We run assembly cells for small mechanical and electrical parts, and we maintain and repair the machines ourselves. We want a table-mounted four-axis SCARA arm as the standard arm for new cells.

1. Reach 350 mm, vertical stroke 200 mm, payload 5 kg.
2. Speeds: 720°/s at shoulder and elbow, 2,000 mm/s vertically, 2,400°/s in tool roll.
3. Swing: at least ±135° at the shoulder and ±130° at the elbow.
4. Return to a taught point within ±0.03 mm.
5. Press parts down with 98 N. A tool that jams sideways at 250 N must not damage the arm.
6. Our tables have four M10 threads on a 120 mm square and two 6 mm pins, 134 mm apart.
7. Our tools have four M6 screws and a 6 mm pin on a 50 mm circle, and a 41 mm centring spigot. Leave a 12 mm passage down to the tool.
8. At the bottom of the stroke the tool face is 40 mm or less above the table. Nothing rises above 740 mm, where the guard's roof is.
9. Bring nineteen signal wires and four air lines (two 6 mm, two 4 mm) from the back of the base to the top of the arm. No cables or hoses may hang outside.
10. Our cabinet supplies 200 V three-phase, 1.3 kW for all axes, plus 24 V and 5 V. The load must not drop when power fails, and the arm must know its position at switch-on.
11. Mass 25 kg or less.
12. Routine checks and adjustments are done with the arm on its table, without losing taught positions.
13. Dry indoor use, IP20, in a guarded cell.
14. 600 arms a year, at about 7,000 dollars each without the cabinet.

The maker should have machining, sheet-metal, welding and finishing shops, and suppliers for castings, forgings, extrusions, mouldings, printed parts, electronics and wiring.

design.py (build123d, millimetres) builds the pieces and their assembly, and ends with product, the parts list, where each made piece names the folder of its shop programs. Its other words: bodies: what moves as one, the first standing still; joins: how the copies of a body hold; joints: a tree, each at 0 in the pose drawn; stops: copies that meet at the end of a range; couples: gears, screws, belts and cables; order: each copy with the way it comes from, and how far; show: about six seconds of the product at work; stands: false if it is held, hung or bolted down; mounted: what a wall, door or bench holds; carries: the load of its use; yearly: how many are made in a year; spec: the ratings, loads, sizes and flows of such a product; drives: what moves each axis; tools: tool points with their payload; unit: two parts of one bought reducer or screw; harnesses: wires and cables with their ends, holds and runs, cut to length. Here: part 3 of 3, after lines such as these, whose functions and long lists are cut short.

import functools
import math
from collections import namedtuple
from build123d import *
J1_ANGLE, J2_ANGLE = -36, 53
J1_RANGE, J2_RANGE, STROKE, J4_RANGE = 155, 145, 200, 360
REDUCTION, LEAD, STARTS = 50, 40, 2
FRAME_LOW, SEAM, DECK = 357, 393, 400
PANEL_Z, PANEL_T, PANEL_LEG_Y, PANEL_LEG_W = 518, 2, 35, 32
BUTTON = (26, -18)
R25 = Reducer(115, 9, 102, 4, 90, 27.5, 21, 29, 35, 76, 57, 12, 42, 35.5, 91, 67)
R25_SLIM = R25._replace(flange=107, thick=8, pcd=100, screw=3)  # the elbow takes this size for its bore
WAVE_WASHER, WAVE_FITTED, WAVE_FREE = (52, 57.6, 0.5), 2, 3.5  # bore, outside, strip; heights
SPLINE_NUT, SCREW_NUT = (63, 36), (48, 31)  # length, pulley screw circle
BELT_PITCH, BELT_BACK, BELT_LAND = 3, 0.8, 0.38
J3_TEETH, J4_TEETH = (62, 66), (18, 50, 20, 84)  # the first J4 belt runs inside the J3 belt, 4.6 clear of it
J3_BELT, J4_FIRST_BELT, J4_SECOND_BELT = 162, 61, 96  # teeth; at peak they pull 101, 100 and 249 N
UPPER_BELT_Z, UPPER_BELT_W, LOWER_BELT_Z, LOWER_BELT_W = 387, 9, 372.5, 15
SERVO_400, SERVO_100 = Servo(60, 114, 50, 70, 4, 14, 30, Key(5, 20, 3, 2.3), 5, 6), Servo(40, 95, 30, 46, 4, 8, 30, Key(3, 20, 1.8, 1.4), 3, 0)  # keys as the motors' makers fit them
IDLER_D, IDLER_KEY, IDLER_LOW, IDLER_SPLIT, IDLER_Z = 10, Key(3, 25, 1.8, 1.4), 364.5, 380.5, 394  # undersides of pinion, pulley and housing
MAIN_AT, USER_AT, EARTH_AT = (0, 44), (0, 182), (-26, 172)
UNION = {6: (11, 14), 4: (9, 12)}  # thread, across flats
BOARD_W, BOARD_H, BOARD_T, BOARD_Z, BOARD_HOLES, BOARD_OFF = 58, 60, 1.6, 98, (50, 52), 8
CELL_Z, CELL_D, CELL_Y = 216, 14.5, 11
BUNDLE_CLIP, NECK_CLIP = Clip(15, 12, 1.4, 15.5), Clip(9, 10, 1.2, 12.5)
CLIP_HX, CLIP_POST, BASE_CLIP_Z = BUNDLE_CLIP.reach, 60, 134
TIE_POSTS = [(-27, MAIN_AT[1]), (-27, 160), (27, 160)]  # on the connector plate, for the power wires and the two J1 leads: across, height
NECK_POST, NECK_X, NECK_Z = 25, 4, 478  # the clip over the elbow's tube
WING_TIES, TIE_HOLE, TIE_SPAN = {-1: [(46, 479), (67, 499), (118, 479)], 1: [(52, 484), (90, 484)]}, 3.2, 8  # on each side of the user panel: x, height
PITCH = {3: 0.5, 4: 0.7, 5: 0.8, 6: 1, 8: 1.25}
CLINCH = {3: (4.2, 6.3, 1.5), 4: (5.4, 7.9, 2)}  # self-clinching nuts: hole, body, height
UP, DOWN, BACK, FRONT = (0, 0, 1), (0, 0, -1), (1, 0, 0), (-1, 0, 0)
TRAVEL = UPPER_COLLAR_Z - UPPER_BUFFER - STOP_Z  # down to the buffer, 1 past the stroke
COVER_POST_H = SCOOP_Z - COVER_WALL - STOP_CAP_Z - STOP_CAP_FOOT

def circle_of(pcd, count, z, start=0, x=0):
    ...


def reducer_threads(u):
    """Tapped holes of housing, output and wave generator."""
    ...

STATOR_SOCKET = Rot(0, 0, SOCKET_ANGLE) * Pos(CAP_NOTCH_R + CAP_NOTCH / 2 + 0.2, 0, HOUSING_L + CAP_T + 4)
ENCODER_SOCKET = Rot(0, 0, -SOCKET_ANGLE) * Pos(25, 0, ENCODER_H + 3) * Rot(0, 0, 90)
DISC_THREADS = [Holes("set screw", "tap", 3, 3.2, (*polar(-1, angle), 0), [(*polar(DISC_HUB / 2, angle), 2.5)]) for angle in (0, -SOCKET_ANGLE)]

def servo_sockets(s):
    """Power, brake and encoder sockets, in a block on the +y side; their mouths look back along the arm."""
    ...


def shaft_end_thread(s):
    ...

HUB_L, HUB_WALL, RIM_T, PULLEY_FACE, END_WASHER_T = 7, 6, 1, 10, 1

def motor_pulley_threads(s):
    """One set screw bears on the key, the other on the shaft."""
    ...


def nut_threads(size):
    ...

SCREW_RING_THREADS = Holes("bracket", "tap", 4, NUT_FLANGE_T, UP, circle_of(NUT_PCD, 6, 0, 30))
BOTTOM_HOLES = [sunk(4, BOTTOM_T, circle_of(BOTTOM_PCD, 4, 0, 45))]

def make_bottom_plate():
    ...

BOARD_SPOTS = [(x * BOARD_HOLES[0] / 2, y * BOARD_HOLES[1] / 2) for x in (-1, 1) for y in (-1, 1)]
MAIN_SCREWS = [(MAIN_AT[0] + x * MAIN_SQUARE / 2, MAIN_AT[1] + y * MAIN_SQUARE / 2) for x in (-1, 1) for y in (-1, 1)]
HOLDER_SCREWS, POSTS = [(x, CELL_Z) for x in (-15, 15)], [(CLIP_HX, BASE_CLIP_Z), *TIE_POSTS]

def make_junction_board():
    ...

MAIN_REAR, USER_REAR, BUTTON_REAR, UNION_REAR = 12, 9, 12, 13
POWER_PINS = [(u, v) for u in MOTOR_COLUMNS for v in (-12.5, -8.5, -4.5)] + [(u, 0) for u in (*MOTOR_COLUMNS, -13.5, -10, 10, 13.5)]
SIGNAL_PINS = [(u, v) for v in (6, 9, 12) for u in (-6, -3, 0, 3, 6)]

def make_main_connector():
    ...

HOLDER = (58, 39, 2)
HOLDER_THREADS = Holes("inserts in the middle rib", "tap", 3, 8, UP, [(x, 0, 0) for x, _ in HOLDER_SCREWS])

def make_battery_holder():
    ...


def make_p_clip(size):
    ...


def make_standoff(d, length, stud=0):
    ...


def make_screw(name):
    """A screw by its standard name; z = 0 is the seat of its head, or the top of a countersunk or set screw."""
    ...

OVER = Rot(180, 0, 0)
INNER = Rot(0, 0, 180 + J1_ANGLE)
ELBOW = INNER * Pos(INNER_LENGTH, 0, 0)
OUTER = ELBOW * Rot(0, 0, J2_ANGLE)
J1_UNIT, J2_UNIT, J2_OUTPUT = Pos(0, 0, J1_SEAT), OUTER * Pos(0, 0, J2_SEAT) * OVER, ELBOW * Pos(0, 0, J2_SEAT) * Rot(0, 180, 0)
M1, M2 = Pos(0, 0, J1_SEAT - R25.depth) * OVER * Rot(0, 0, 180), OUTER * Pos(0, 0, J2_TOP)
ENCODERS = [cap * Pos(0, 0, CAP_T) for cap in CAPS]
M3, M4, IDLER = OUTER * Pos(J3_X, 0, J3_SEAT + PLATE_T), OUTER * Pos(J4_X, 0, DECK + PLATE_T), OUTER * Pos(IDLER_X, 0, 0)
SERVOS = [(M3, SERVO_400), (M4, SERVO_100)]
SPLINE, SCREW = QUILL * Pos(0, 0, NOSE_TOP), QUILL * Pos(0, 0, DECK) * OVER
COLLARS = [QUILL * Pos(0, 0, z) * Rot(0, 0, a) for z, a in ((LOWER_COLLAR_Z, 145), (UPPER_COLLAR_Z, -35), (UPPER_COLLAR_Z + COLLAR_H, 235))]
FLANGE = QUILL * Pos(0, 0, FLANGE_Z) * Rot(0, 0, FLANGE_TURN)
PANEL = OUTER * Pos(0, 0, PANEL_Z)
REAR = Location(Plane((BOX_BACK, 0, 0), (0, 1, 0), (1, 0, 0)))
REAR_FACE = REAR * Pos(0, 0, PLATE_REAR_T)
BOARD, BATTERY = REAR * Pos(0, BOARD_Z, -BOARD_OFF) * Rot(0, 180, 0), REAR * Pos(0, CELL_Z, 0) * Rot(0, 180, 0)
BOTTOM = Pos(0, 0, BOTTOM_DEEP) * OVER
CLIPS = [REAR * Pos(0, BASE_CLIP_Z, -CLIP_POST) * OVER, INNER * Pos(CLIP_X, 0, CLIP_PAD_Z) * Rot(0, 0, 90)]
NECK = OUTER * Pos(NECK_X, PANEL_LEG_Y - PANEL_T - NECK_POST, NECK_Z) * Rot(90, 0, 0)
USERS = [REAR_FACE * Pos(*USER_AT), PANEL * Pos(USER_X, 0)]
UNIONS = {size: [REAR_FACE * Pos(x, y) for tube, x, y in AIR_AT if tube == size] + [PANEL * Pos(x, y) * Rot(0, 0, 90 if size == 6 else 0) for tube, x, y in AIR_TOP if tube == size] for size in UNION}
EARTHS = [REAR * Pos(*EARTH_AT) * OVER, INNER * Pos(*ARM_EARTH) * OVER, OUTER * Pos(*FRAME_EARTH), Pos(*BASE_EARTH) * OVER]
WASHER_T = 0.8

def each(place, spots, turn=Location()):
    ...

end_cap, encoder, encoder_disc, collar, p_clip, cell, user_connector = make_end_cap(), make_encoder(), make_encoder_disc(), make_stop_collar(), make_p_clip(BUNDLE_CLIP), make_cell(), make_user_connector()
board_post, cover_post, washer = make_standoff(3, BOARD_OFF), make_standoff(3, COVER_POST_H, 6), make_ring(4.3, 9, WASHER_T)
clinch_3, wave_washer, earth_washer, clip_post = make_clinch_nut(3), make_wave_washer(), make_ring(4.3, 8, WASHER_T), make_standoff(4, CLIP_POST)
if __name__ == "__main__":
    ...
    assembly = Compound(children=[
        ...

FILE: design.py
        REAR_FACE * Pos(*MAIN_AT) * make_main_connector(),  # Main connector-1
        *[p * make_screw("ISO7380 M3x6") for p in each(REAR_FACE * Pos(0, 0, 3), MAIN_SCREWS)],  # Main connector screw
        BOARD * make_junction_board(),  # Junction board-1
        *[p * board_post for p in each(BOARD * Pos(0, 0, -BOARD_OFF), BOARD_SPOTS)],  # Board post
        *[p * make_screw("ISO7380 M3x6") for p in each(REAR_FACE * Pos(0, BOARD_Z), BOARD_SPOTS) + each(BOARD * Pos(0, 0, BOARD_T), BOARD_SPOTS)],  # Board screw
        BATTERY * make_battery_holder(),  # Battery holder-1
        *[p * make_screw("ISO7380 M3x10") for p in each(REAR_FACE, HOLDER_SCREWS)],  # Holder screw
        *[BATTERY * Pos(-25.2, side * CELL_Y, HOLDER[2] + CELL_D / 2) * Rot(0, 90, 0) * cell for side in (-1, 1)],  # Cell
        BOTTOM * make_bottom_plate(),  # Bottom plate-1
        *[p * make_screw("ISO10642 M4x10") for p in each(BOTTOM, BOTTOM_HOLES[0].spots)],  # Bottom screw
        *[p * p_clip for p in CLIPS],  # Cable clip
        *[p * clip_post for p in each(REAR, POSTS, OVER)],  # Clip post
        *[p * make_screw("ISO7380 M4x8") for p in [c * Pos(CLIP_HX, 0, 2 * BUNDLE_CLIP.t) for c in CLIPS] + each(REAR_FACE, POSTS)],  # Clip screw
        NECK * make_p_clip(NECK_CLIP),  # Neck clip-1
        NECK * Pos(NECK_CLIP.reach, 0, -NECK_POST) * make_standoff(4, NECK_POST),  # Neck post-1
        *[NECK * p * make_screw("ISO7380 M4x8") for p in (Pos(NECK_CLIP.reach, 0, -NECK_POST - PANEL_T) * OVER, Pos(NECK_CLIP.reach, 0, 2 * NECK_CLIP.t))],  # Neck screw
        *[p * earth_washer for p in EARTHS],  # Earth washer
        *[p * Pos(0, 0, WASHER_T) * make_screw("ISO7380 M4x8") for p in EARTHS],  # Earth screw
    ])


def at(place, x=0, y=0, z=0):
    return [round(v, 3) for v in (place * Pos(x, y, z)).position]


def way(place, x, y, z):
    return [round(v, 6) for v in (place * Pos(x, y, z)).position - place.position]


# ======== Wiring
# The cabinet feeds and fuses everything through the main connector. Its two-channel stop brakes all four motors by their windings, and opens both poles of the spring brakes.
#   200 V three-phase from four amplifiers, pins 1-12: J1 to J3 2.6 A, J4 0.9 A, three times that at peak. Each motor has three fine-stranded 600 V wires, twisted with an earth wire of its own.
#   Earth, pins 13-20, is a row of its own between phases and signals: the four motors, connector plate, inner arm, outer frame, pedestal. Each ring takes one wire, on bare metal.
#   5 V, 0.5 A, pins 21-22, by the junction board to the four encoders; their RS-485 pairs are pins 23-30, twisted and screened all the way. The screens, pin 31, meet the plate at a post of the board.
#   24 V, 0.6 A, pins 32-33, by the board to the J3 and J4 brakes; it floats, and is dead while they hold. The release button, pins 34-35, is a 5 mA input of the cabinet.
#   3.6 V from the two cells, each by its own diode and then 100 ohms, keeps the encoders' turn counts.
#   Nineteen user wires, 0.3 A each, and four air lines join the connector plate to the user panel.
# Both panels are soldered, sleeved and tested on the bench; the user panel's lead plugs into the arm's harness.
# Through the joints the wires are greased and left untied, so that each twists by itself; none is thicker than 1.8. They are clamped on both sides of each joint.
# At J2 they lie in a loose braid, make a turn round the axis in the inner arm, and have 400 free. The hoses go straight up, pass outside the neck clip, and turn in the swivels of the user panel.
def plug(on, by, place):
    return {"on": on, "by": by, "at": at(place), "out": way(place, 0, 0, 1), "row": way(place, 1, 0, 0), "keyed": "numbered sleeve"}


def behind(on, by, place, depth, **more):
    return {"on": on, "by": by, "at": at(place, 0, 0, -depth), "out": way(place, 0, 0, -1), **more}


def earth_ring(k, out):
    return {"on": f"Earth screw-{k + 1}", "by": "ring M4", "at": at(EARTHS[k]), "out": out, "row": way(EARTHS[k], 0, 0, 1)}


def clip(name, place, size, **more):
    return {"by": name, "at": at(place, 0, 0, size.d / 2 + size.t), "along": way(place, 0, 1, 0), **more}


def post_tie(k, x, off):
    """A tie on the inner side of a post of the connector plate."""
    y, z = TIE_POSTS[k]
    return {"tie": f"Clip post-{k + 2}", "at": [x, y - math.copysign(off, y), z], "along": FRONT}


def wing_tie(side, k, off, **more):
    x, z = WING_TIES[side][k]
    return {"tie": "User panel-1", "at": at(OUTER, x, side * (PANEL_LEG_Y + off), z), "along": way(OUTER, 1, 0, 0), **more}


def sleeved(*via, **more):
    return {"via": list(via), "cover": "sleeve", **more}


def over_wing(start, mm, points, end):
    """A sleeved branch that is bent by hand round a wing's edge, clear of it."""
    return sleeved(start, mm, *[at(OUTER, *p) for p in points], end, dressed=True)


def user_end(k):
    cups = circle_of(12, 12, -USER_REAR) + circle_of(6, 6, -USER_REAR) + circle_of(0, 1, -USER_REAR)
    return behind(f"User connector-{k + 1}", "solder", USERS[k], USER_REAR, pins={str(n + 1): at(USERS[k], *p) for n, p in enumerate(cups)})

def main_end(first, spots):
    place = REAR_FACE * Pos(*MAIN_AT)
    middle = place * Pos(0, sum(v for _, v in spots) / len(spots))
    return behind("Main connector-1", "solder", middle, MAIN_REAR, pins={str(first + k): at(place, u, v, -MAIN_REAR) for k, (u, v) in enumerate(spots)})


def inline(name, side):
    """One half of a latching plug pair, which lies on the user panel's wing between two ties."""
    pins, z = INLINE[name]
    return {"by": f"Micro-Fit 2x{pins // 2}", "at": at(OUTER, 80, -PANEL_LEG_Y - 4.5, z), "out": way(OUTER, side, 0, 0), "row": list(UP), "body": "outer arm", "mates": f"{'User lead' if side < 0 else 'Arm'}.{name}"}


AXES, AMPS = (1, 2, 3, 4), {1: 2.6, 2: 2.6, 3: 2.6, 4: 0.9}
GAUGE, PHASES = {1: "AWG22", 2: "AWG22", 3: "AWG22", 4: "AWG24"}, [("U", "red"), ("V", "white"), ("W", "black")]
AIR = [(name, tube, k) for name, tube in (("Large", 6), ("Small", 4)) for k in (0, 1)]
DATA = [("+5V", "red", 0.5), ("GND", "black", 0.5), *[(f"SD{n}{s}", c, 0.02) for n in AXES for s, c in (("P", "blue"), ("N", "violet"))], ("SCREEN", "grey", 0)]
ENCODER_SUPPLY = [("+5V", "red", 0.12), ("GND", "black", 0.12), ("BAT", "brown", 0.001)]
BRAKING = [("+24V", "orange", 0.6), ("BRAKE", "yellow", 0.6), ("RELEASE", "white", 0.005), ("COMMON", "brown", 0.005)]
INLINE = {"pair a": (10, 487), "pair b": (12, 467)}  # pins, height
PAIR_PINS = [f"{name}.{k + 1}" for name, (pins, _) in INLINE.items() for k in range(pins)]  # the user wires, then the button's
SERVICE_LOOP = 125  # the J1 leads hang beside the moving loop, so that the connector plate comes off 70 for a change of cells with all plugs in
ELBOW_COIL = [(-45, 20, 322), (0, 38, 321), (39, 8, 319), (28, -29, 318), (4, -25, 321), (4, -6, 336), (6, 0, 360), (1, 5, 450)]  # the wires' way, from the elbow's axis
HARNESSES = [
    {"name": "Arm", "after": "@rear panel",
     "ends": {
         "main": {**main_end(1, POWER_PINS), "after": "Connector nut-1"}, "user in": {**user_end(0), "after": "Connector nut-1"},
         **{f"air {tube}{'ab'[k]} {side}": behind(f"{name} {kind} union-{k + 1}", "fitting", UNIONS[tube][k + up], UNION_REAR) for name, tube, k in AIR for up, side, kind in ((0, "in", "air"), (2, "out", "swivel"))},
         "brakes": {"board": "Junction board-1", "ref": "J6"}, **{f"line {n}": {"board": "Junction board-1", "ref": f"J{n + 1}", "keyed": "numbered sleeve"} for n in AXES},
         "motor 1": plug("J1 stator-1", "Micro-Fit 2x2", M1 * STATOR_SOCKET), "encoder 1": plug("Encoder-1", "JST PA 6", ENCODERS[0] * ENCODER_SOCKET),
         "motor 2": plug("J2 stator-1", "Micro-Fit 2x2", M2 * STATOR_SOCKET), "encoder 2": plug("Encoder-2", "JST PA 6", ENCODERS[1] * ENCODER_SOCKET),
         **{f"{what} {n}": plug(f"J{n} motor-1", by, place * socket) for n, (place, servo) in enumerate(SERVOS, 3)
            for what, by, socket in zip(("motor", "brake", "encoder"), ("Micro-Fit 2x2", "JST PA 2", "JST PA 6"), servo_sockets(servo))},
         **{name: inline(name, -1) for name in INLINE},
         "plate earth": earth_ring(0, [0, 1, 0]), "inner earth": earth_ring(1, way(INNER, -0.8, 0.6, 0)), "outer earth": earth_ring(2, way(OUTER, 1, 0, 0)), "base earth": earth_ring(3, [0.8, 0.6, 0])},
     "holds": {"base clip": clip("Cable clip-1", CLIPS[0], BUNDLE_CLIP), "arm clip": clip("Cable clip-2", CLIPS[1], BUNDLE_CLIP, after="Clip screw-2"), "neck clip": clip("Neck clip-1", NECK, NECK_CLIP, after="Neck screw-2"),
               "power tie": post_tie(0, 72, 7), "motor tie": post_tie(1, 58, 5.5), "encoder tie": post_tie(2, 58, 5.5),
               "high fork": {"at": [80, -28, 135], "along": UP}, "board fork": {"at": [78, 26, 135], "along": UP}, "air fork": {"at": at(OUTER, -2.5, -2, 452), "along": UP},
               **{name: wing_tie(*spot, after="Neck screw-2") for name, spot in {"user tie": (-1, 0, 3), "J3 tie": (1, 0, 3.5), "J4 tie": (1, 1, 2.5)}.items()}},
     "runs": [sleeved("main", 44, "power tie"), ["power tie", 150, [44, -29, 62], [26, -43, 56], [28, -34, 24], "base earth"], sleeved("power tie", 110, [56, -26, 62], "high fork"),
              ["high fork", 60, "plate earth"], ["high fork", 90, [64, -15, 165], "base clip"], sleeved("high fork", 37, "motor tie", SERVICE_LOOP, [43, -28, 140], [31, -34, 122], [19, -35, 140], "motor 1"),
              *[["board fork", mm, end] for end, mm in {"brakes": 65, "line 1": 42, "line 2": 36, "line 3": 49, "line 4": 51}.items()],
              ["board fork", 80, [60, 14, 162], "base clip"], sleeved("board fork", 37, "encoder tie", SERVICE_LOOP, [43, 28, 140], [28, 34, 121], [13, 30, 140], "encoder 1"),
              *[["base clip", mm, [60, y, 158], end] for end, mm, y in (("air 6a in", 79, -4), ("air 6b in", 79, 4), ("air 4a in", 85, -8), ("air 4b in", 85, 8), ("user in", 90, 0))],
              ["base clip", 470, [44, 0, 60], [15, 0, 24], [-16, 0, 62], [0, 0, 175], [0, 0, 288], at(INNER, 9, 0, 313), "arm clip"],
              {"via": ["arm clip", 400, *[at(ELBOW, *p) for p in ELBOW_COIL], "neck clip"], "cover": "braid"}, ["arm clip", 65, at(INNER, 60, -6, 323), "inner earth"],
              ["arm clip", 217, at(ELBOW, -40, 0, 321), at(ELBOW, -12, 0, 331), at(ELBOW, -3, 0, 358), at(OUTER, -2.5, -2, 435), "air fork"],
              *[["air fork", mm, at(OUTER, x, y, NECK_Z), f"air {name} out"] for name, mm, x, y in (("6a", 54, -4, -7), ("6b", 56, -6, 4), ("4a", 55, -11, -2), ("4b", 57, 3, -6))],
              sleeved("neck clip", 75, at(OUTER, -10, 12, 494), "encoder 2"), sleeved("neck clip", 78, at(OUTER, -3, -5, 496), at(OUTER, -16, -24, 492), "motor 2"),
              over_wing("neck clip", 84, [(14, -2, 494), (24, -18, 494), (29, -35, 494), (33, -41, 484)], "user tie"), *[["user tie", 31, name] for name in INLINE],
              sleeved("neck clip", 90, at(OUTER, 18, 14, 500), at(OUTER, 33, 34, 500), "J3 tie", 39, "J4 tie"), ["J3 tie", 115, at(OUTER, 62, 43, 465), at(OUTER, 60, 47, 420), "outer earth"],
              *[sleeved(f"J{n} tie", mm, at(OUTER, x, PANEL_LEG_Y + 4, 478), f"{what} {n}") for n, x, lengths in ((3, 63, (63, 56, 43)), (4, 106, (60, 54, 45))) for what, mm in zip(("motor", "brake", "encoder"), lengths)]],
     "wires": [*[[f"{phase}{n}", f"main.{3 * n - 2 + k}", f"motor {n}.{k + 1}", f"{GAUGE[n]} {colour} PTFE flex 600 V", AMPS[n]] for n in AXES for k, (phase, colour) in enumerate(PHASES)],
               *[["PE", f"main.{12 + n}", f"motor {n}.4", f"{GAUGE[n]} green-yellow PTFE flex 600 V", 0] for n in AXES],
               *[["PE", f"main.{17 + k}", f"{name} earth.1", "AWG20 green-yellow PTFE flex", 0] for k, name in enumerate(("plate", "inner", "outer", "base"))],
               *[[net, f"line {n}.{k + 1}", f"encoder {n}.{k + 1}", f"AWG28 {colour} PTFE flex", amps] for n in AXES for k, (net, colour, amps) in enumerate(ENCODER_SUPPLY)],
               *[[net, f"brakes.{2 * n - 5 + k}", f"brake {n}.{k + 1}", f"AWG26 {colour} PTFE flex", amps / 2] for n in (3, 4) for k, (net, colour, amps) in enumerate(BRAKING[:2])],
               *[[net, f"brakes.{5 + k}", PAIR_PINS[19 + k], f"AWG28 {colour} PTFE flex", amps] for k, (net, colour, amps) in enumerate(BRAKING[2:])],
               *[[f"USER{n}", f"user in.{n}", PAIR_PINS[n - 1], "AWG28 grey PTFE flex", 0.3] for n in range(1, 20)]],
     "cables": [{"kind": "3x0.08 screened twisted-pair PTFE robot cable", "d": 1.8, "from": f"line {n}", "to": f"encoder {n}",  # the third core is the screen's drain wire
                 "cores": [[net, str(k), str(k), colour, amps] for k, (net, colour, amps) in enumerate((*DATA[2 * n:2 * n + 2], DATA[-1]), 4)]} for n in AXES]
               + [{"kind": {6: "PU hose 6x4", 4: "PU hose 4x2.5"}[tube], "d": tube, "from": f"air {tube}{'ab'[k]} in", "to": f"air {tube}{'ab'[k]} out"} for _, tube, k in AIR]},
    {"name": "Control lead", "after": "Board screw-8",
     "ends": {"main": main_end(21, SIGNAL_PINS), "board": {"board": "Junction board-1", "ref": "J1"}},
     "runs": [["main", 115, [56, 18, 72], "board"]],
     "wires": [[net, f"main.{20 + k}", f"board.{k}", f"AWG26 {colour} PTFE flex", amps] for k, (net, colour, amps) in (*enumerate(DATA[:2], 1), *enumerate(BRAKING, 12))],
     "cables": [{"kind": "9x0.08 screened twisted-pair PTFE cable", "d": 3.2, "from": "main", "to": "board", "cores": [[net, str(20 + k), str(k), colour, amps] for k, (net, colour, amps) in enumerate(DATA[2:], 3)]}]},
    {"name": "User lead", "after": "Button nut-1",
     "ends": {"user out": user_end(1), "button": behind("Brake release button-1", "solder", PANEL * Pos(*BUTTON), BUTTON_REAR, row=way(OUTER, 1, 0, 0), pitch=5),
              **{name: {**inline(name, 1), "after": "@top panel"} for name in INLINE}},
     "holds": {"cup tie": wing_tie(-1, 1, 3), "plug tie": wing_tie(-1, 2, 3)},
     "runs": [over_wing("user out", 61, [(44, -14, 499), (45, -32, 499), (53, -39, 499)], "cup tie"), over_wing("button", 52, [(33, -25, 498), (50, -39, 499)], "cup tie"),
              sleeved("cup tie", 87, at(OUTER, 105, -39, 498), at(OUTER, 128, -39, 489), "plug tie"), *[["plug tie", 35, name] for name in INLINE]],
     "wires": [*[[f"USER{n}", PAIR_PINS[n - 1], f"user out.{n}", "AWG28 grey PTFE flex", 0.3] for n in range(1, 20)],
               *[[net, PAIR_PINS[19 + k], f"button.{k + 1}", f"AWG28 {colour} PTFE flex", amps] for k, (net, colour, amps) in enumerate(BRAKING[2:])]]},
    {"name": "Battery lead", "after": "Cell-2",
     "ends": {"holder": {"on": "Battery holder-1", "by": "lead", "at": at(BATTERY, -24, -HOLDER[1] / 2, 8), "out": DOWN, "row": [0, 1, 0], "pitch": 2}, "board": {"board": "Junction board-1", "ref": "J7"}},
     "runs": [["holder", 90, [99, 30, 170], [95, 32, 140], "board"]],
     "wires": [[net, f"holder.{k + 1}", f"board.{k + 1}", f"AWG26 {colour}", 0.001] for k, (net, colour) in enumerate((("CELL_A", "red"), ("GND", "black"), ("CELL_B", "red")))]},
]


# ======== Product
def copies(name, last, first=1):
    return [f"{name}-{k}" for k in range(first, last + 1)]


def made(folder, material, finish, **more):
    return {"folder": folder, "material": material, "finish": finish, **more}


def bought(name, material, finish, grams, threads=(), **more):
    return {"bought": name, "material": material, "finish": finish, "grams": grams, **({"threads": list(threads)} if threads else {}), **more}


def at_both_joints(name, piece):
    return {f"{j} {name}": piece for j in ("J1", "J2")}


def tapped(*groups):
    return [{"male": False, "d": h.d, "pitch": PITCH[h.d], "from": list(spot), "to": list(Vector(spot) + Vector(h.way) * h.depth)} for h in groups for spot in h.spots]


def thread(male, d, pitch, z0, z1):
    return [{"male": male, "d": d, "pitch": pitch, "from": [0, 0, z0], "to": [0, 0, z1]}]


def put(names, direction=None, travel=40):
    return {"put": [names] if isinstance(names, str) else names, **({"from": list(direction), "travel": travel} if direction else {})}


def group(name, *steps):
    return {"group": name, "steps": list(steps)}


def motor_steps(n, side, ties):
    """Builds a joint's motor onto its reducer, from the given side."""
    j = f"J{n}"
    return [group(f"{j} rotor set", put(f"{j} rotor shaft-1"), put(f"{j} rotor-1", side, 60), put([f"Motor bearing inner ring-{n}", f"Motor bearing outer ring-{n}"], side)),
            put(f"@{j} rotor set", side), put(copies("Rotor screw", 6 * n, 6 * n - 5), side, 70),
            group(f"{j} stator set", put(f"{j} motor housing-1"), put(f"Insulating ring-{n}", side, 50), put(f"{j} stator-1", side, 50)), put(f"@{j} stator set", side, 70),
            put(f"Wave washer-{n}", side), put(f"End cap-{n}", side), put([f"{j} tie screw-{k}" for k in ties], side, 80),
            put(f"Encoder disc-{n}", side), *set_screw_steps("Disc set screw", n, ENCODERS[n - 1], DISC_THREADS), put(f"Encoder-{n}", side), put(copies("Encoder screw", 2 * n, 2 * n - 1), side)]


def set_screw_steps(name, n, place, holes):
    return [put(f"{name}-{2 * n - 1 + k}", way(place, *-Vector(h.way))) for k, h in enumerate(holes)]


def servo_steps(n, *more):
    """Builds a servo motor onto its plate, with its belt round the pulley, and sets it on the deck."""
    j, k = f"J{n}", n - 2
    return [group(f"{j} motor set", put([f"{j} motor-1", f"{j} motor shaft-1"]), put(f"{j} motor plate-1", DOWN), put(copies("Motor screw", 4 * k, 4 * k - 3), UP, 120), put(f"{j} motor key-1", way(OUTER, 1, 0, 0)),
                  put(f"{j} motor pulley-1", DOWN), put(f"{j} end washer-1", DOWN), put(f"{j} end screw-1", DOWN), *set_screw_steps("Pulley set screw", k, OUTER, motor_pulley_threads(SERVOS[k - 1][1])),
                  *more, put("J3 belt-1" if n == 3 else "J4 first belt-1", DOWN)),
            put(f"@{j} motor set", UP, 150)]


def tension_steps(n):
    """Screws a servo's plate down, with its belt drawn tight."""
    return [put(copies(name, 4 * n - 8, 4 * n - 11), UP, 120) for name in ("Motor plate washer", "Motor plate screw")]


def hinge(name, on, moves, place, **more):
    return {"name": name, "type": "hinge", "on": on, "moves": moves, "at": at(place), "axis": list(UP), **more}


WHITE, CAST, BAR, SHEET = "#dedcd6 paint", "aluminium A356", "aluminium 6061-T6", "steel DC01"
UNIT_25, UNIT_25_SLIM = (f"strain wave reducer, hollow unit 25, 50 to 1, 39 N m, bore 29, flange {u.flange}, with motor threads" for u in (R25, R25_SLIM))
JOINT_MOTOR = "frameless servo motor 76 x 20, 200 V, 400 W, 1.27 N m, 6000 rpm"
LIFT_SERVO, ROLL_SERVO = (f"AC servo motor, {size}, 200 V, 6000 rpm, with 24 V spring brake and absolute encoder" for size in ("60 frame, 400 W, 1.27 N m", "40 frame, 100 W, 0.32 N m"))
ENCODER_KIT, SCREW_SPLINE, ROTARY_SPLINE = "hollow absolute encoder kit, 17 bit, multiturn, bore 45", "ball screw spline 20 x 40, two starts, hollow, 430 long, with rotary screw nut", "rotary ball spline nut 20 with support bearing"
# Shaft, screw nut and spline nut are sold as one matched set; the spline nut has a name of its own here
THIN_BEARING = "thin section ball bearing 6809-2Z, 45 x 58 x 7"
# Screws and nuts of the drives are class 12.9 and 10, and go in with threadlocker; the joins leave it out
SCREWS = {"ISO4762 M3x8": ["Rotor screw", "Encoder screw"], "ISO4762 M3x14": ["J2 flange screw"], "ISO4762 M3x60": ["J1 tie screw", "J2 tie screw"],
          "ISO4762 M4x10": ["Motor screw"], "ISO4762 M4x12": ["Motor plate screw", "Idler screw", "Clamp screw"], "ISO4762 M4x16": ["J1 flange screw", "Elbow screw", "Bracket screw"], "ISO4762 M4x20": ["Nose screw"],
          "ISO4762 M4x25": ["Shoulder screw", "Stop cap screw"], "ISO7380 M3x6": ["J4 end screw", "Main connector screw", "Board screw"], "ISO7380 M3x10": ["Holder screw", "Front cover screw"], "ISO7380 M5x10": ["J3 end screw"],
          "ISO7380 M3x8": ["Upper lid screw"], "ISO7380 M4x8": ["Earth screw", "Clip screw", "Neck screw"], "ISO7380 M4x10": ["Pulley screw", "Connector plate screw"],
          "ISO10642 M3x8": ["Lid screw"], "ISO10642 M4x10": ["Bottom screw"], "ISO4026 M3x3": ["Disc set screw"], "ISO4026 M4x4": ["Pulley set screw"], "ISO4026 M4x8": ["Flange set screw"],
          "ISO4032 M8": ["Idler nut"], "ISO7089 M8": ["Idler washer"], "ISO7089 M4": ["Idler screw washer", "Motor plate washer"], "ISO2338 4x16": ["Dowel"], "ISO2338 4x24": ["Shoulder dowel"],
          "BEARING 6000": ["Idler bearing inner ring", "Idler bearing outer ring"], f"ORING {R25.seal}x1.5": ["J1 flange seal", "J2 flange seal"], f"ORING {R25.out_seal}x1.5": ["J1 output seal", "J2 output seal"]}

product = {
    "name": "Four-axis SCARA arm, 350 mm reach",
    "yearly": 600,
    "pieces": {
        "Pedestal": made("pedestal", CAST, WHITE), "Inner arm": made("inner_arm", CAST, WHITE), "Outer frame": made("outer_frame", CAST, WHITE), "Nose housing": made("nose", CAST, WHITE),
        "Cover": made("cover", "ABS", "#e2e0db plastic"),
        "Shaft tube": made("shaft_tube", "aluminium 5052-H32", WHITE),
        "Output ring": made("output_ring", BAR, WHITE), "End cap": made("end_cap", BAR, "aluminium"),
        **at_both_joints("motor housing", made("motor_housing", BAR, "aluminium")), **at_both_joints("rotor shaft", made("rotor_shaft", "steel C45", "steel")),
        **at_both_joints("guide tube", made("guide_tube", "acetal (POM)", "white plastic")), "Insulating ring": made("insulating_ring", "bakelite", "#6b3f22 plastic"),
        "Lift pulley": made("lift_pulley", BAR, "aluminium"), "Roll pulley": made("roll_pulley", BAR, "aluminium"),
        "Idler pinion": made("idler_pinion", "aluminium 7075-T6", "aluminium"), "Idler pulley": made("idler_pulley", BAR, "aluminium"),
        "Idler shaft": made("idler_shaft", "steel C45", "steel"), "Bearing spacer": made("bearing_spacer", "steel C45", "steel"),
        "Idler housing": made("idler_housing", BAR, "aluminium"), "Nut bracket": made("nut_bracket", BAR, "aluminium"), "Stop cap": made("stop_cap", "aluminium 7075-T6", "aluminium"),
        "J3 motor plate": made("j3_motor_plate", "mild steel S235", "zinc steel"), "J4 motor plate": made("j4_motor_plate", "mild steel S235", "zinc steel"),
        "Stop collar": made("stop_collar", "steel C45", "nickel"), "Tool flange": made("tool_flange", "steel C45", "blackened steel"),
        "Upper buffer": made("upper_buffer", "rubber NBR", "#b9b08f rubber"), "Lower buffer": made("lower_buffer", "rubber NBR", "black rubber"),
        "Upper lid": made("upper_lid", "aluminium 5052-H32", WHITE), "Lower lid": made("lower_lid", "aluminium 5052-H32", WHITE),
        "Bottom plate": made("bottom_plate", SHEET, "zinc steel"), "User panel": made("user_panel", SHEET, "zinc steel"),
        "Connector plate": made("connector_plate", SHEET, "#c9ad6e zinc steel"), "Junction board": made("junction_board", "FR4", "green"),
        **{f"{j} {part}": bought(name, "alloy steel", "steel", grams, tapped(*holes)) for j, name, unit, masses in (("J1", UNIT_25, R25, (1428, 420, 200)), ("J2", UNIT_25_SLIM, R25_SLIM, (1320, 420, 200)))
           for part, grams, holes in zip(("reducer housing", "reducer output", "wave generator"), masses, reducer_threads(unit))},
        **at_both_joints("stator", bought(JOINT_MOTOR, "laminated steel and copper", "copper", 330)), **at_both_joints("rotor", bought(JOINT_MOTOR, "steel ring with magnets", "nickel", 125)),
        "Encoder": bought(ENCODER_KIT, "aluminium", "black paint", 45), "Encoder disc": bought(ENCODER_KIT, "steel", "steel", 32, tapped(*DISC_THREADS)),
        "Wave washer": bought(f"wave spring washer for bearing 6809, 57.6 x 52 x 0.5, free height {WAVE_FREE}, 40 N", "spring steel", "blackened steel", 2, flexible=True),
        "Motor bearing inner ring": bought(THIN_BEARING, "bearing steel", "steel", 16), "Motor bearing outer ring": bought(THIN_BEARING, "bearing steel", "steel", 24),
        "J3 motor": bought(LIFT_SERVO, "aluminium", "black paint", 1415), "J3 motor shaft": bought(LIFT_SERVO, "steel", "steel", 85, tapped(shaft_end_thread(SERVO_400))),
        "J4 motor": bought(ROLL_SERVO, "aluminium", "black paint", 650), "J4 motor shaft": bought(ROLL_SERVO, "steel", "steel", 28, tapped(shaft_end_thread(SERVO_100))),
        **{f"{j} motor pulley": bought(f"flanged timing pulley 3GT, {teeth} teeth, {UPPER_BELT_W} mm belt, hub {HUB_L + s.sunk} long, bore {s.shaft} with keyway", "aluminium", "aluminium", grams, tapped(*motor_pulley_threads(s)))
           for j, s, teeth, grams in (("J3", SERVO_400, J3_TEETH[0], 92), ("J4", SERVO_100, J4_TEETH[0], 9))},
        **{f"{j} end washer": bought(f"large washer M{s.end_screw}, {4 * s.end_screw} x {END_WASHER_T}", "steel", "zinc steel", grams) for j, s, grams in (("J3", SERVO_400, 2.3), ("J4", SERVO_100, 0.8))},
        **{name: bought(f"parallel key DIN 6885 A {key.wide} x {key.wide} x {key.long}", "steel C45", "steel", grams) for name, key, grams in (("Key", IDLER_KEY, 1.7), ("J3 motor key", SERVO_400.key, 3.7), ("J4 motor key", SERVO_100.key, 1.4))},
        **{name: bought(f"timing belt 3GT, 3 mm pitch, {wide} wide, endless, {teeth * BELT_PITCH} long, {teeth} teeth", "rubber", "black rubber", round(teeth * wide / 150), flexible=True)
           for name, teeth, wide in (("J3 belt", J3_BELT, UPPER_BELT_W), ("J4 first belt", J4_FIRST_BELT, UPPER_BELT_W), ("J4 second belt", J4_SECOND_BELT, LOWER_BELT_W))},
        "Idler circlip": bought("bore circlip DIN 472 26 x 1.2, groove 27.2 x 1.3", "spring steel", "blackened steel", 1.6),
        "Screw spline shaft": bought(SCREW_SPLINE, "hardened steel", "steel", 500), "Ball screw nut": bought(SCREW_SPLINE, "bearing steel", "steel", 420, tapped(nut_threads(SCREW_NUT))),
        "Screw nut ring": bought(SCREW_SPLINE, "bearing steel", "steel", 230, tapped(SCREW_RING_THREADS)),
        "Spline nut": bought(ROTARY_SPLINE, "bearing steel", "steel", 480, tapped(nut_threads(SPLINE_NUT))), "Spline nut ring": bought(ROTARY_SPLINE, "bearing steel", "steel", 230),
        "Main connector": bought("hybrid circular flange receptacle M40, 20 pins 500 V 8 A, 15 signal pins behind a barrier", "zinc alloy", "black paint", 110),
        "User connector": bought("circular panel socket 23 mm, 19 pins, 60 V, 1 A", "zinc alloy", "black paint", 40, thread(True, 20, 1, 0, -USER_REAR) + thread(True, 23, 1, 19, 27)),
        "Connector nut": bought("panel nut M20 x 1", "brass", "nickel", 5, thread(False, 20, 1, 0, 3)), "Connector cap": bought("screw cap M23 x 1", "PA6", "black plastic", 5, thread(False, 23, 1, 0, 8)),
        "Dust cap": bought("screw dust cap M23 x 1 with skirt", "PP", "#7a4a35 plastic", 30, thread(False, 23, 1, 15.5, 23)),
        "Brake release button": bought("panel push button 12 mm, momentary, tall bezel, 24 V, 2 A", "PA6", "black plastic", 8, thread(True, 12, 0.75, 0, -BUTTON_REAR)),
        "Button nut": bought("panel nut M12 x 0.75", "brass", "nickel", 1, thread(False, 12, 0.75, 0, 2)),
        **{f"{name} {kind} union": bought(f"{sold_as}, {tube} mm tube, 10 bar", "brass", "nickel", 2 * tube, thread(True, UNION[tube][0], 0.75, 0, 2 - UNION_REAR))
           for name, tube in (("Large", 6), ("Small", 4)) for kind, sold_as in (("air", "push-in bulkhead union"), ("swivel", "swivelling push-in bulkhead union"))},
        **{f"{name} union nut": bought(f"panel nut M{UNION[tube][0]} x 0.75", "brass", "nickel", 2, thread(False, UNION[tube][0], 0.75, 0, 3)) for name, tube in (("Large", 6), ("Small", 4))},
        "Battery holder": bought("battery holder, two AA cells with a plus lead each, spring contacts, two M3 inserts", "PP", "black plastic", 14, tapped(HOLDER_THREADS)), "Cell": bought("lithium cell ER14505, AA, 3.6 V", "steel", "#6a3d8f plastic", 18),
        "Earth washer": bought("serrated lock washer DIN 6798 A 4.3", "spring steel", "zinc steel", 0.2),
        **{name: bought(f"nylon P-clip {size.d} mm, {size.wide} wide, M4", "PA6", "black plastic", grams) for name, size, grams in (("Cable clip", BUNDLE_CLIP, 2), ("Neck clip", NECK_CLIP, 1))},
        **{name: bought(f"hexagon standoff M4 x {length}", "steel", "zinc steel", grams, thread(False, 4, 0.7, 0, length)) for name, length, grams in (("Clip post", CLIP_POST, 14), ("Neck post", NECK_POST, 6))},
        "Board post": bought("hexagon standoff M3 x 8", "brass", "nickel", 1, thread(False, 3, 0.5, 0, BOARD_OFF)),
        "Cover post": bought(f"male-female hexagon standoff M3 x {COVER_POST_H} + 6", "brass", "nickel", 11, thread(True, 3, 0.5, 0, -6) + thread(False, 3, 0.5, COVER_POST_H, COVER_POST_H - 10)),
        **{name: {"bought": standard} for standard, names in SCREWS.items() for name in names},
        "Top cover screw": {"bought": "ISO4762 M3x14", "finish": "blackened steel"}, "Stop screw": {"bought": "ISO4762 M8x12", "finish": "zinc steel"},
        "Long cover screw": {"bought": "ISO4762 M3x20", "finish": "blackened steel"},
        **{name: bought(f"self-clinching nut M{d}, knurled shank 1.4", "hardened steel", "zinc steel", d / 8, thread(False, d, PITCH[d], -1.4, CLINCH[d][2])) for name, d in (("Small clinch nut", 3), ("Clinch nut", 4))},
    },
    "bodies": {
        "base": ["Pedestal-1"],
        **{f"J{n} rotor": [f"J{n} wave generator-1", f"J{n} rotor shaft-1", f"J{n} rotor-1", f"Motor bearing inner ring-{n}", f"Encoder disc-{n}",
                            *copies("Disc set screw", 2 * n, 2 * n - 1), *copies("Rotor screw", 6 * n, 6 * n - 5)] for n in (1, 2)},
        "inner arm": ["Inner arm-1", "J1 reducer output-1", "J1 output seal-1", "Output ring-1", "Shoulder dowel-1", *copies("Shoulder screw", 12), "Stop screw-2", "Upper lid-1", "Lower lid-1", *copies("Upper lid screw", 4), *copies("Lid screw", 4),
                      "J2 reducer output-1", "J2 output seal-1", *copies("Elbow screw", 12), "Dowel-1", "J1 guide tube-1", "J2 guide tube-1", "Cable clip-2", "Clip screw-2", "Earth washer-2", "Earth screw-2"],
        "outer arm": ["Outer frame-1", "J2 reducer housing-1", "J2 flange seal-1", *copies("J2 flange screw", 12), "J2 motor housing-1", "Insulating ring-2", "J2 stator-1", *copies("J2 tie screw", 6), "Motor bearing outer ring-2", "End cap-2",
                      "Encoder-2", *copies("Encoder screw", 4, 3), "Wave washer-2", "Stop cap-1", *copies("Stop cap screw", 6), "Nose housing-1", "Spline nut ring-1", *copies("Nose screw", 6), "Screw nut ring-1", "Nut bracket-1",
                      *copies("Bracket screw", 4), "Idler housing-1", "Idler circlip-1", *copies("Idler bearing outer ring", 2), *copies("Idler screw", 4), "J3 belt-1", "J4 first belt-1", "J4 second belt-1",
                      "J3 motor plate-1", "J4 motor plate-1", "J3 motor-1", "J4 motor-1", *copies("Motor screw", 8), *copies("Motor plate screw", 8), "User panel-1", "Cover-1", "Shaft tube-1", *copies("Cover post", 2),
                      *copies("Motor plate washer", 8), *copies("Idler screw washer", 4), *copies("Small clinch nut", 2), *copies("Large swivel union", 2), *copies("Small swivel union", 2),
                      *copies("Front cover screw", 2), "Top cover screw-1", "Long cover screw-1", "Brake release button-1", "Button nut-1", "User connector-2", "Connector nut-2", "Connector cap-1",
                      *copies("Large union nut", 4, 3), *copies("Small union nut", 4, 3), "Earth washer-3", "Earth screw-3", "Neck clip-1", "Neck post-1", *copies("Neck screw", 2)],
        **{f"J{n} rotor": [*[f"J{n} {part}-1" for part in ("motor shaft", "motor pulley", "motor key", "end washer", "end screw")], *copies("Pulley set screw", 2 * n - 4, 2 * n - 5)] for n in (3, 4)},
        "screw nut": ["Ball screw nut-1", "Lift pulley-1", *copies("Pulley screw", 12, 7)],
        "idler": ["Idler shaft-1", "Key-1", "Idler pinion-1", "Idler pulley-1", *copies("Idler bearing inner ring", 2), "Bearing spacer-1", "Idler washer-1", "Idler nut-1"],
        "spline nut": ["Spline nut-1", "Roll pulley-1", *copies("Pulley screw", 6)],
        "quill": ["Screw spline shaft-1", *copies("Stop collar", 3), "Upper buffer-1", "Lower buffer-1", "Tool flange-1", *copies("Clamp screw", 5), "Flange set screw-1"],
    },
    "joins": [
        *[j for n in (1, 2) for j in ([f"Insulating ring-{n}", f"J{n} motor housing-1", "glue"], [f"J{n} stator-1", f"J{n} motor housing-1", "glue"],
                                      [f"J{n} rotor-1", f"J{n} rotor shaft-1", "glue"], [f"Motor bearing inner ring-{n}", f"J{n} rotor shaft-1", "press"])],
        ["J1 guide tube-1", "Output ring-1", "press"], ["J2 guide tube-1", "Inner arm-1", "press"], ["Idler bearing outer ring-1", "Idler housing-1", "press"],
        ["Shoulder dowel-1", "J1 reducer output-1", "press"], ["Dowel-1", "J2 reducer output-1", "press"], ["Idler circlip-1", "Idler housing-1", "snap"],
        *[[name, "Screw spline shaft-1", "clamp"] for name in copies("Stop collar", 3) + ["Tool flange-1"]],
        ["Lower buffer-1", "Stop collar-1", "glue"], ["Upper buffer-1", "Stop collar-2", "glue"],
        ["Clinch nut-1", "Connector plate-1", "press"],  # clinched
        *[[name, "User panel-1", "press"] for name in copies("Small clinch nut", 2)],  # clinched
        *[[name, "Battery holder-1", "snap"] for name in copies("Cell", 2)],
    ],
    "joints": [
        # The ranges of J1, J2 and J4 are the controller's; the lugs meet their stop screws 3 and 4 degrees further on.
        # The controller also keeps the tool out of the rear box, which J1 and J2 together can reach.
        hinge("J1", "base", "inner arm", J1_UNIT, range=[-J1_RANGE - J1_ANGLE, J1_RANGE - J1_ANGLE]),
        hinge("J2", "inner arm", "outer arm", J2_UNIT, range=[-J2_RANGE - J2_ANGLE, J2_RANGE - J2_ANGLE]),
        hinge("J4", "outer arm", "spline nut", SPLINE, range=[-J4_RANGE, J4_RANGE]),
        {"name": "J3", "type": "slide", "on": "spline nut", "moves": "quill", "at": at(SPLINE), "axis": list(UP), "range": [-TRAVEL, 0]},
        hinge("J1 motor", "base", "J1 rotor", M1), hinge("J2 motor", "outer arm", "J2 rotor", M2), hinge("J3 nut", "outer arm", "screw nut", SCREW),
        hinge("J3 motor", "outer arm", "J3 rotor", M3), hinge("J4 idler", "outer arm", "idler", IDLER * Pos(0, 0, DECK)), hinge("J4 motor", "outer arm", "J4 rotor", M4),
    ],
    "stops": [{"joint": "J3", "at": -TRAVEL, "between": ["Upper buffer-1", "Stop cap-1"]}],
    "couples": [
        {"follows": "J1 motor", "drive": "J1", "ratio": -REDUCTION, "between": ["J1 wave generator-1", "J1 reducer output-1"], "unit": True},
        {"follows": "J2 motor", "drive": "J2", "ratio": REDUCTION, "between": ["J2 wave generator-1", "J2 reducer housing-1"], "unit": True},
        {"follows": "J3 nut", "drive": "J3", "ratio": -360 / LEAD, "between": ["Ball screw nut-1", "Screw spline shaft-1"], "unit": True},
        {"follows": "J3 motor", "drive": "J3 nut", "ratio": J3_TEETH[1] / J3_TEETH[0], "between": ["J3 motor pulley-1", "Lift pulley-1"], "belt": "J3 belt-1"},
        {"follows": "J4 idler", "drive": "J4", "ratio": J4_TEETH[3] / J4_TEETH[2], "between": ["Idler pinion-1", "Roll pulley-1"], "belt": "J4 second belt-1"},
        {"follows": "J4 motor", "drive": "J4 idler", "ratio": J4_TEETH[1] / J4_TEETH[0], "between": ["J4 motor pulley-1", "Idler pulley-1"], "belt": "J4 first belt-1"},
    ],
    "drives": [
        {"joint": "J1", "by": ["J1 stator-1", "J1 rotor-1"], "rated": 39, "peak": 98, "speed": 720, "brake": False},
        {"joint": "J2", "by": ["J2 stator-1", "J2 rotor-1"], "rated": 22, "peak": 56, "speed": 720, "brake": False},
        {"joint": "J3", "by": ["J3 motor-1", "J3 motor shaft-1"], "rated": 170, "peak": 500, "speed": 2000, "brake": True, "with": "J4"},
        {"joint": "J4", "by": ["J4 motor-1", "J4 motor shaft-1"], "rated": 3.5, "peak": 10, "speed": 2400, "brake": True},
    ],
    "tools": [{"on": "Tool flange-1", "at": at(FLANGE), "payload_kg": 5}],
    "harnesses": HARNESSES,
    "order": [
        put("Pedestal-1"),
        group("J1 drive", put(["J1 reducer housing-1", "J1 reducer output-1", "J1 wave generator-1"]), put("J1 flange seal-1", DOWN), *motor_steps(1, DOWN, range(1, 7))),
        put("@J1 drive", UP, 130), put(copies("J1 flange screw", 12), UP), put(["J1 output seal-1", "Shoulder dowel-1", "Stop screw-1"], UP),
        group("shoulder ring", put("Output ring-1"), put("J1 guide tube-1", DOWN)), put("@shoulder ring", UP, 130),
        group("inner link", put("Inner arm-1"), put(["Stop screw-2", "J2 guide tube-1"], UP)), put("@inner link", UP), put(copies("Shoulder screw", 12), UP, 80),
        group("outer link", put("Outer frame-1"),
              group("J2 drive", put(["J2 reducer housing-1", "J2 reducer output-1", "J2 wave generator-1"]), put("J2 flange seal-1", UP), put(["J2 output seal-1", "Dowel-1"], DOWN), *motor_steps(2, UP, (1, 3, 4, 6))),
              put("@J2 drive", DOWN, 130), put(copies("J2 flange screw", 12), DOWN),
              group("nose", put("Nose housing-1"), put(["Spline nut ring-1", "Spline nut-1"], UP, 60)), put("@nose", DOWN), put(copies("Nose screw", 6), UP, 70),
              put("Roll pulley-1", UP), put(copies("Pulley screw", 6), UP, 50),
              group("idler block", put("Idler housing-1"), put(["Idler bearing inner ring-1", "Idler bearing outer ring-1"], UP, 60), put("Idler circlip-1", UP, 50),
                    put("Bearing spacer-1", UP, 50), put(["Idler bearing inner ring-2", "Idler bearing outer ring-2"], UP)),
              group("idler set", put("Idler shaft-1"), put("Key-1", way(OUTER, 1, 0, 0)), put("Idler pinion-1", UP, 90), put("Idler pulley-1", UP, 80), put("@idler block", UP, 60), put("Idler washer-1", UP), put("Idler nut-1", UP)),
              # The front of the well is open while the pinion is hooked into the second belt; the J3 belt lies slack on the roll pulley until the lift pulley enters it.
              put("J4 second belt-1", UP), *servo_steps(3), *servo_steps(4, put("@idler set", way(OUTER, 1, 0, 0)), put(copies("Idler screw washer", 4), UP), put(copies("Idler screw", 4), UP)), *tension_steps(4),
              group("screw nut set", put(["Screw nut ring-1", "Ball screw nut-1"]), put("Lift pulley-1", DOWN), put(copies("Pulley screw", 12, 7), DOWN), put("Nut bracket-1", UP), put("Stop cap-1", UP), put(copies("Stop cap screw", 6), UP)),
              put("@screw nut set", UP, 70), put("Screw spline shaft-1", UP, 270),  # it spins the screw nut and pushes out the sleeves that keep the balls in both nuts
              group("upper stop", put("Stop collar-2"), put("Upper buffer-1", DOWN)), put("@upper stop", UP), put("Stop collar-3", UP), *[put(f"Clamp screw-{k + 1}", way(COLLARS[k], 0, 1, 0)) for k in (1, 2)],
              # The shaft is run through its stroke and centres the loose bracket; only then is the bracket screwed down, and after it the J3 belt tensioned.
              put(copies("Bracket screw", 4), UP), *tension_steps(3), put(copies("Cover post", 2), UP)),
        put("@outer link", UP, 190), put(copies("Elbow screw", 12), DOWN, 70),
        group("rear panel", put("Connector plate-1"), put("Clinch nut-1", BACK), put(["Main connector-1", "User connector-1", *copies("Large air union", 2), *copies("Small air union", 2)], BACK), put(copies("Main connector screw", 4), BACK),
              put(["Connector nut-1", "Earth washer-1", "Battery holder-1", *copies("Large union nut", 2), *copies("Small union nut", 2), *copies("Board post", 4)], FRONT), put(copies("Clip post", 4), FRONT),
              put([*copies("Board screw", 4), *copies("Holder screw", 2), *copies("Clip screw", 6, 3)], BACK), put(["Earth screw-1", "Junction board-1"], FRONT, 70), put(copies("Board screw", 8, 5), FRONT), put("Cell-1", FRONT), put("Cell-2", FRONT),
              put("Cable clip-1", FRONT), put("Clip screw-1", FRONT)),
        put("@rear panel", BACK, 80), put(copies("Connector plate screw", 6), BACK), put("Dust cap-1", BACK),
        {"put": ["Cable clip-2"], "path": [way(INNER, -30, 0, 0), [0, 0, 40]]}, put("Clip screw-2", UP),
        put(["Earth washer-2", "Earth washer-4"], DOWN, 50), put(["Earth screw-2", "Earth screw-4"], DOWN, 60), put("Earth washer-3", UP), put("Earth screw-3", UP),
        group("top panel", put("User panel-1"), put(copies("Small clinch nut", 2), DOWN, 90), put(["User connector-2", "Brake release button-1", *copies("Large swivel union", 2), *copies("Small swivel union", 2)], UP),
              put(["Connector nut-2", "Button nut-1", *copies("Large union nut", 4, 3), *copies("Small union nut", 4, 3)], DOWN, 90), put("Neck post-1", DOWN), put("Neck screw-1", way(NECK, 0, 0, -1))),
        put("@top panel", UP, 80), put(["J2 tie screw-2", "J2 tie screw-5"], UP, 130), put("Neck clip-1", way(NECK, 0, 0, 1), 25), put("Neck screw-2", way(NECK, 0, 0, 1), 60),
        put("Bottom plate-1", DOWN), put(copies("Bottom screw", 4), DOWN),
        put("Upper lid-1", UP, 30), put(copies("Upper lid screw", 4), UP, 30), {"put": ["Lower lid-1"], "path": [[0, 0, -8], way(INNER, 10, 0, 0), [0, 0, -30]]}, put(copies("Lid screw", 4), DOWN),
        group("lower stop", put("Stop collar-1"), put("Lower buffer-1", UP)), put("@lower stop", DOWN, 60), put("Tool flange-1", DOWN, 50),
        put("Clamp screw-1", way(COLLARS[0], 0, 1, 0)), put(["Clamp screw-4", "Clamp screw-5", "Flange set screw-1"], way(FLANGE, 0, 1, 0)),
        put("Cover-1", UP, 280), put("Shaft tube-1", UP, 210), put([*copies("Front cover screw", 2), "Top cover screw-1", "Long cover screw-1"], UP), put("Connector cap-1", UP),  # cover and tube go on over the collars; in service they come off with the quill down
    ],
    "show": [{"move": {"J3": -180}, "seconds": 0.7}, {"move": {"J3": -10}, "seconds": 0.6},
             {"move": {"J1": 110, "J2": -140, "J4": 180}, "seconds": 1.2}, {"move": {"J3": -STROKE}, "seconds": 0.7}, {"move": {"J3": -10}, "seconds": 0.6},
             {"move": {"J1": -50, "J2": -90, "J4": -180}, "seconds": 1.3}, {"move": {"J1": 0, "J2": 0, "J3": 0, "J4": 0}, "seconds": 1.1}],
    "stands": False, "mounted": ["Pedestal-1"],
    "carries": [{"on": ["Tool flange-1"], "newtons": 49}],
    "spec": {"grams": 20000, "volts": 200, "watts": 1300, "ip": 20,
             "loads": [{"on": "Tool flange-1", "newtons": 98, "way": list(UP)}, {"on": "Tool flange-1", "newtons": 250, "way": way(OUTER, 0, 1, 0)}],  # pressing down; J2 at its peak
             "mates": [["Tool flange-1", "PCD 50"], ["Pedestal-1", "holes 120"]]},
}
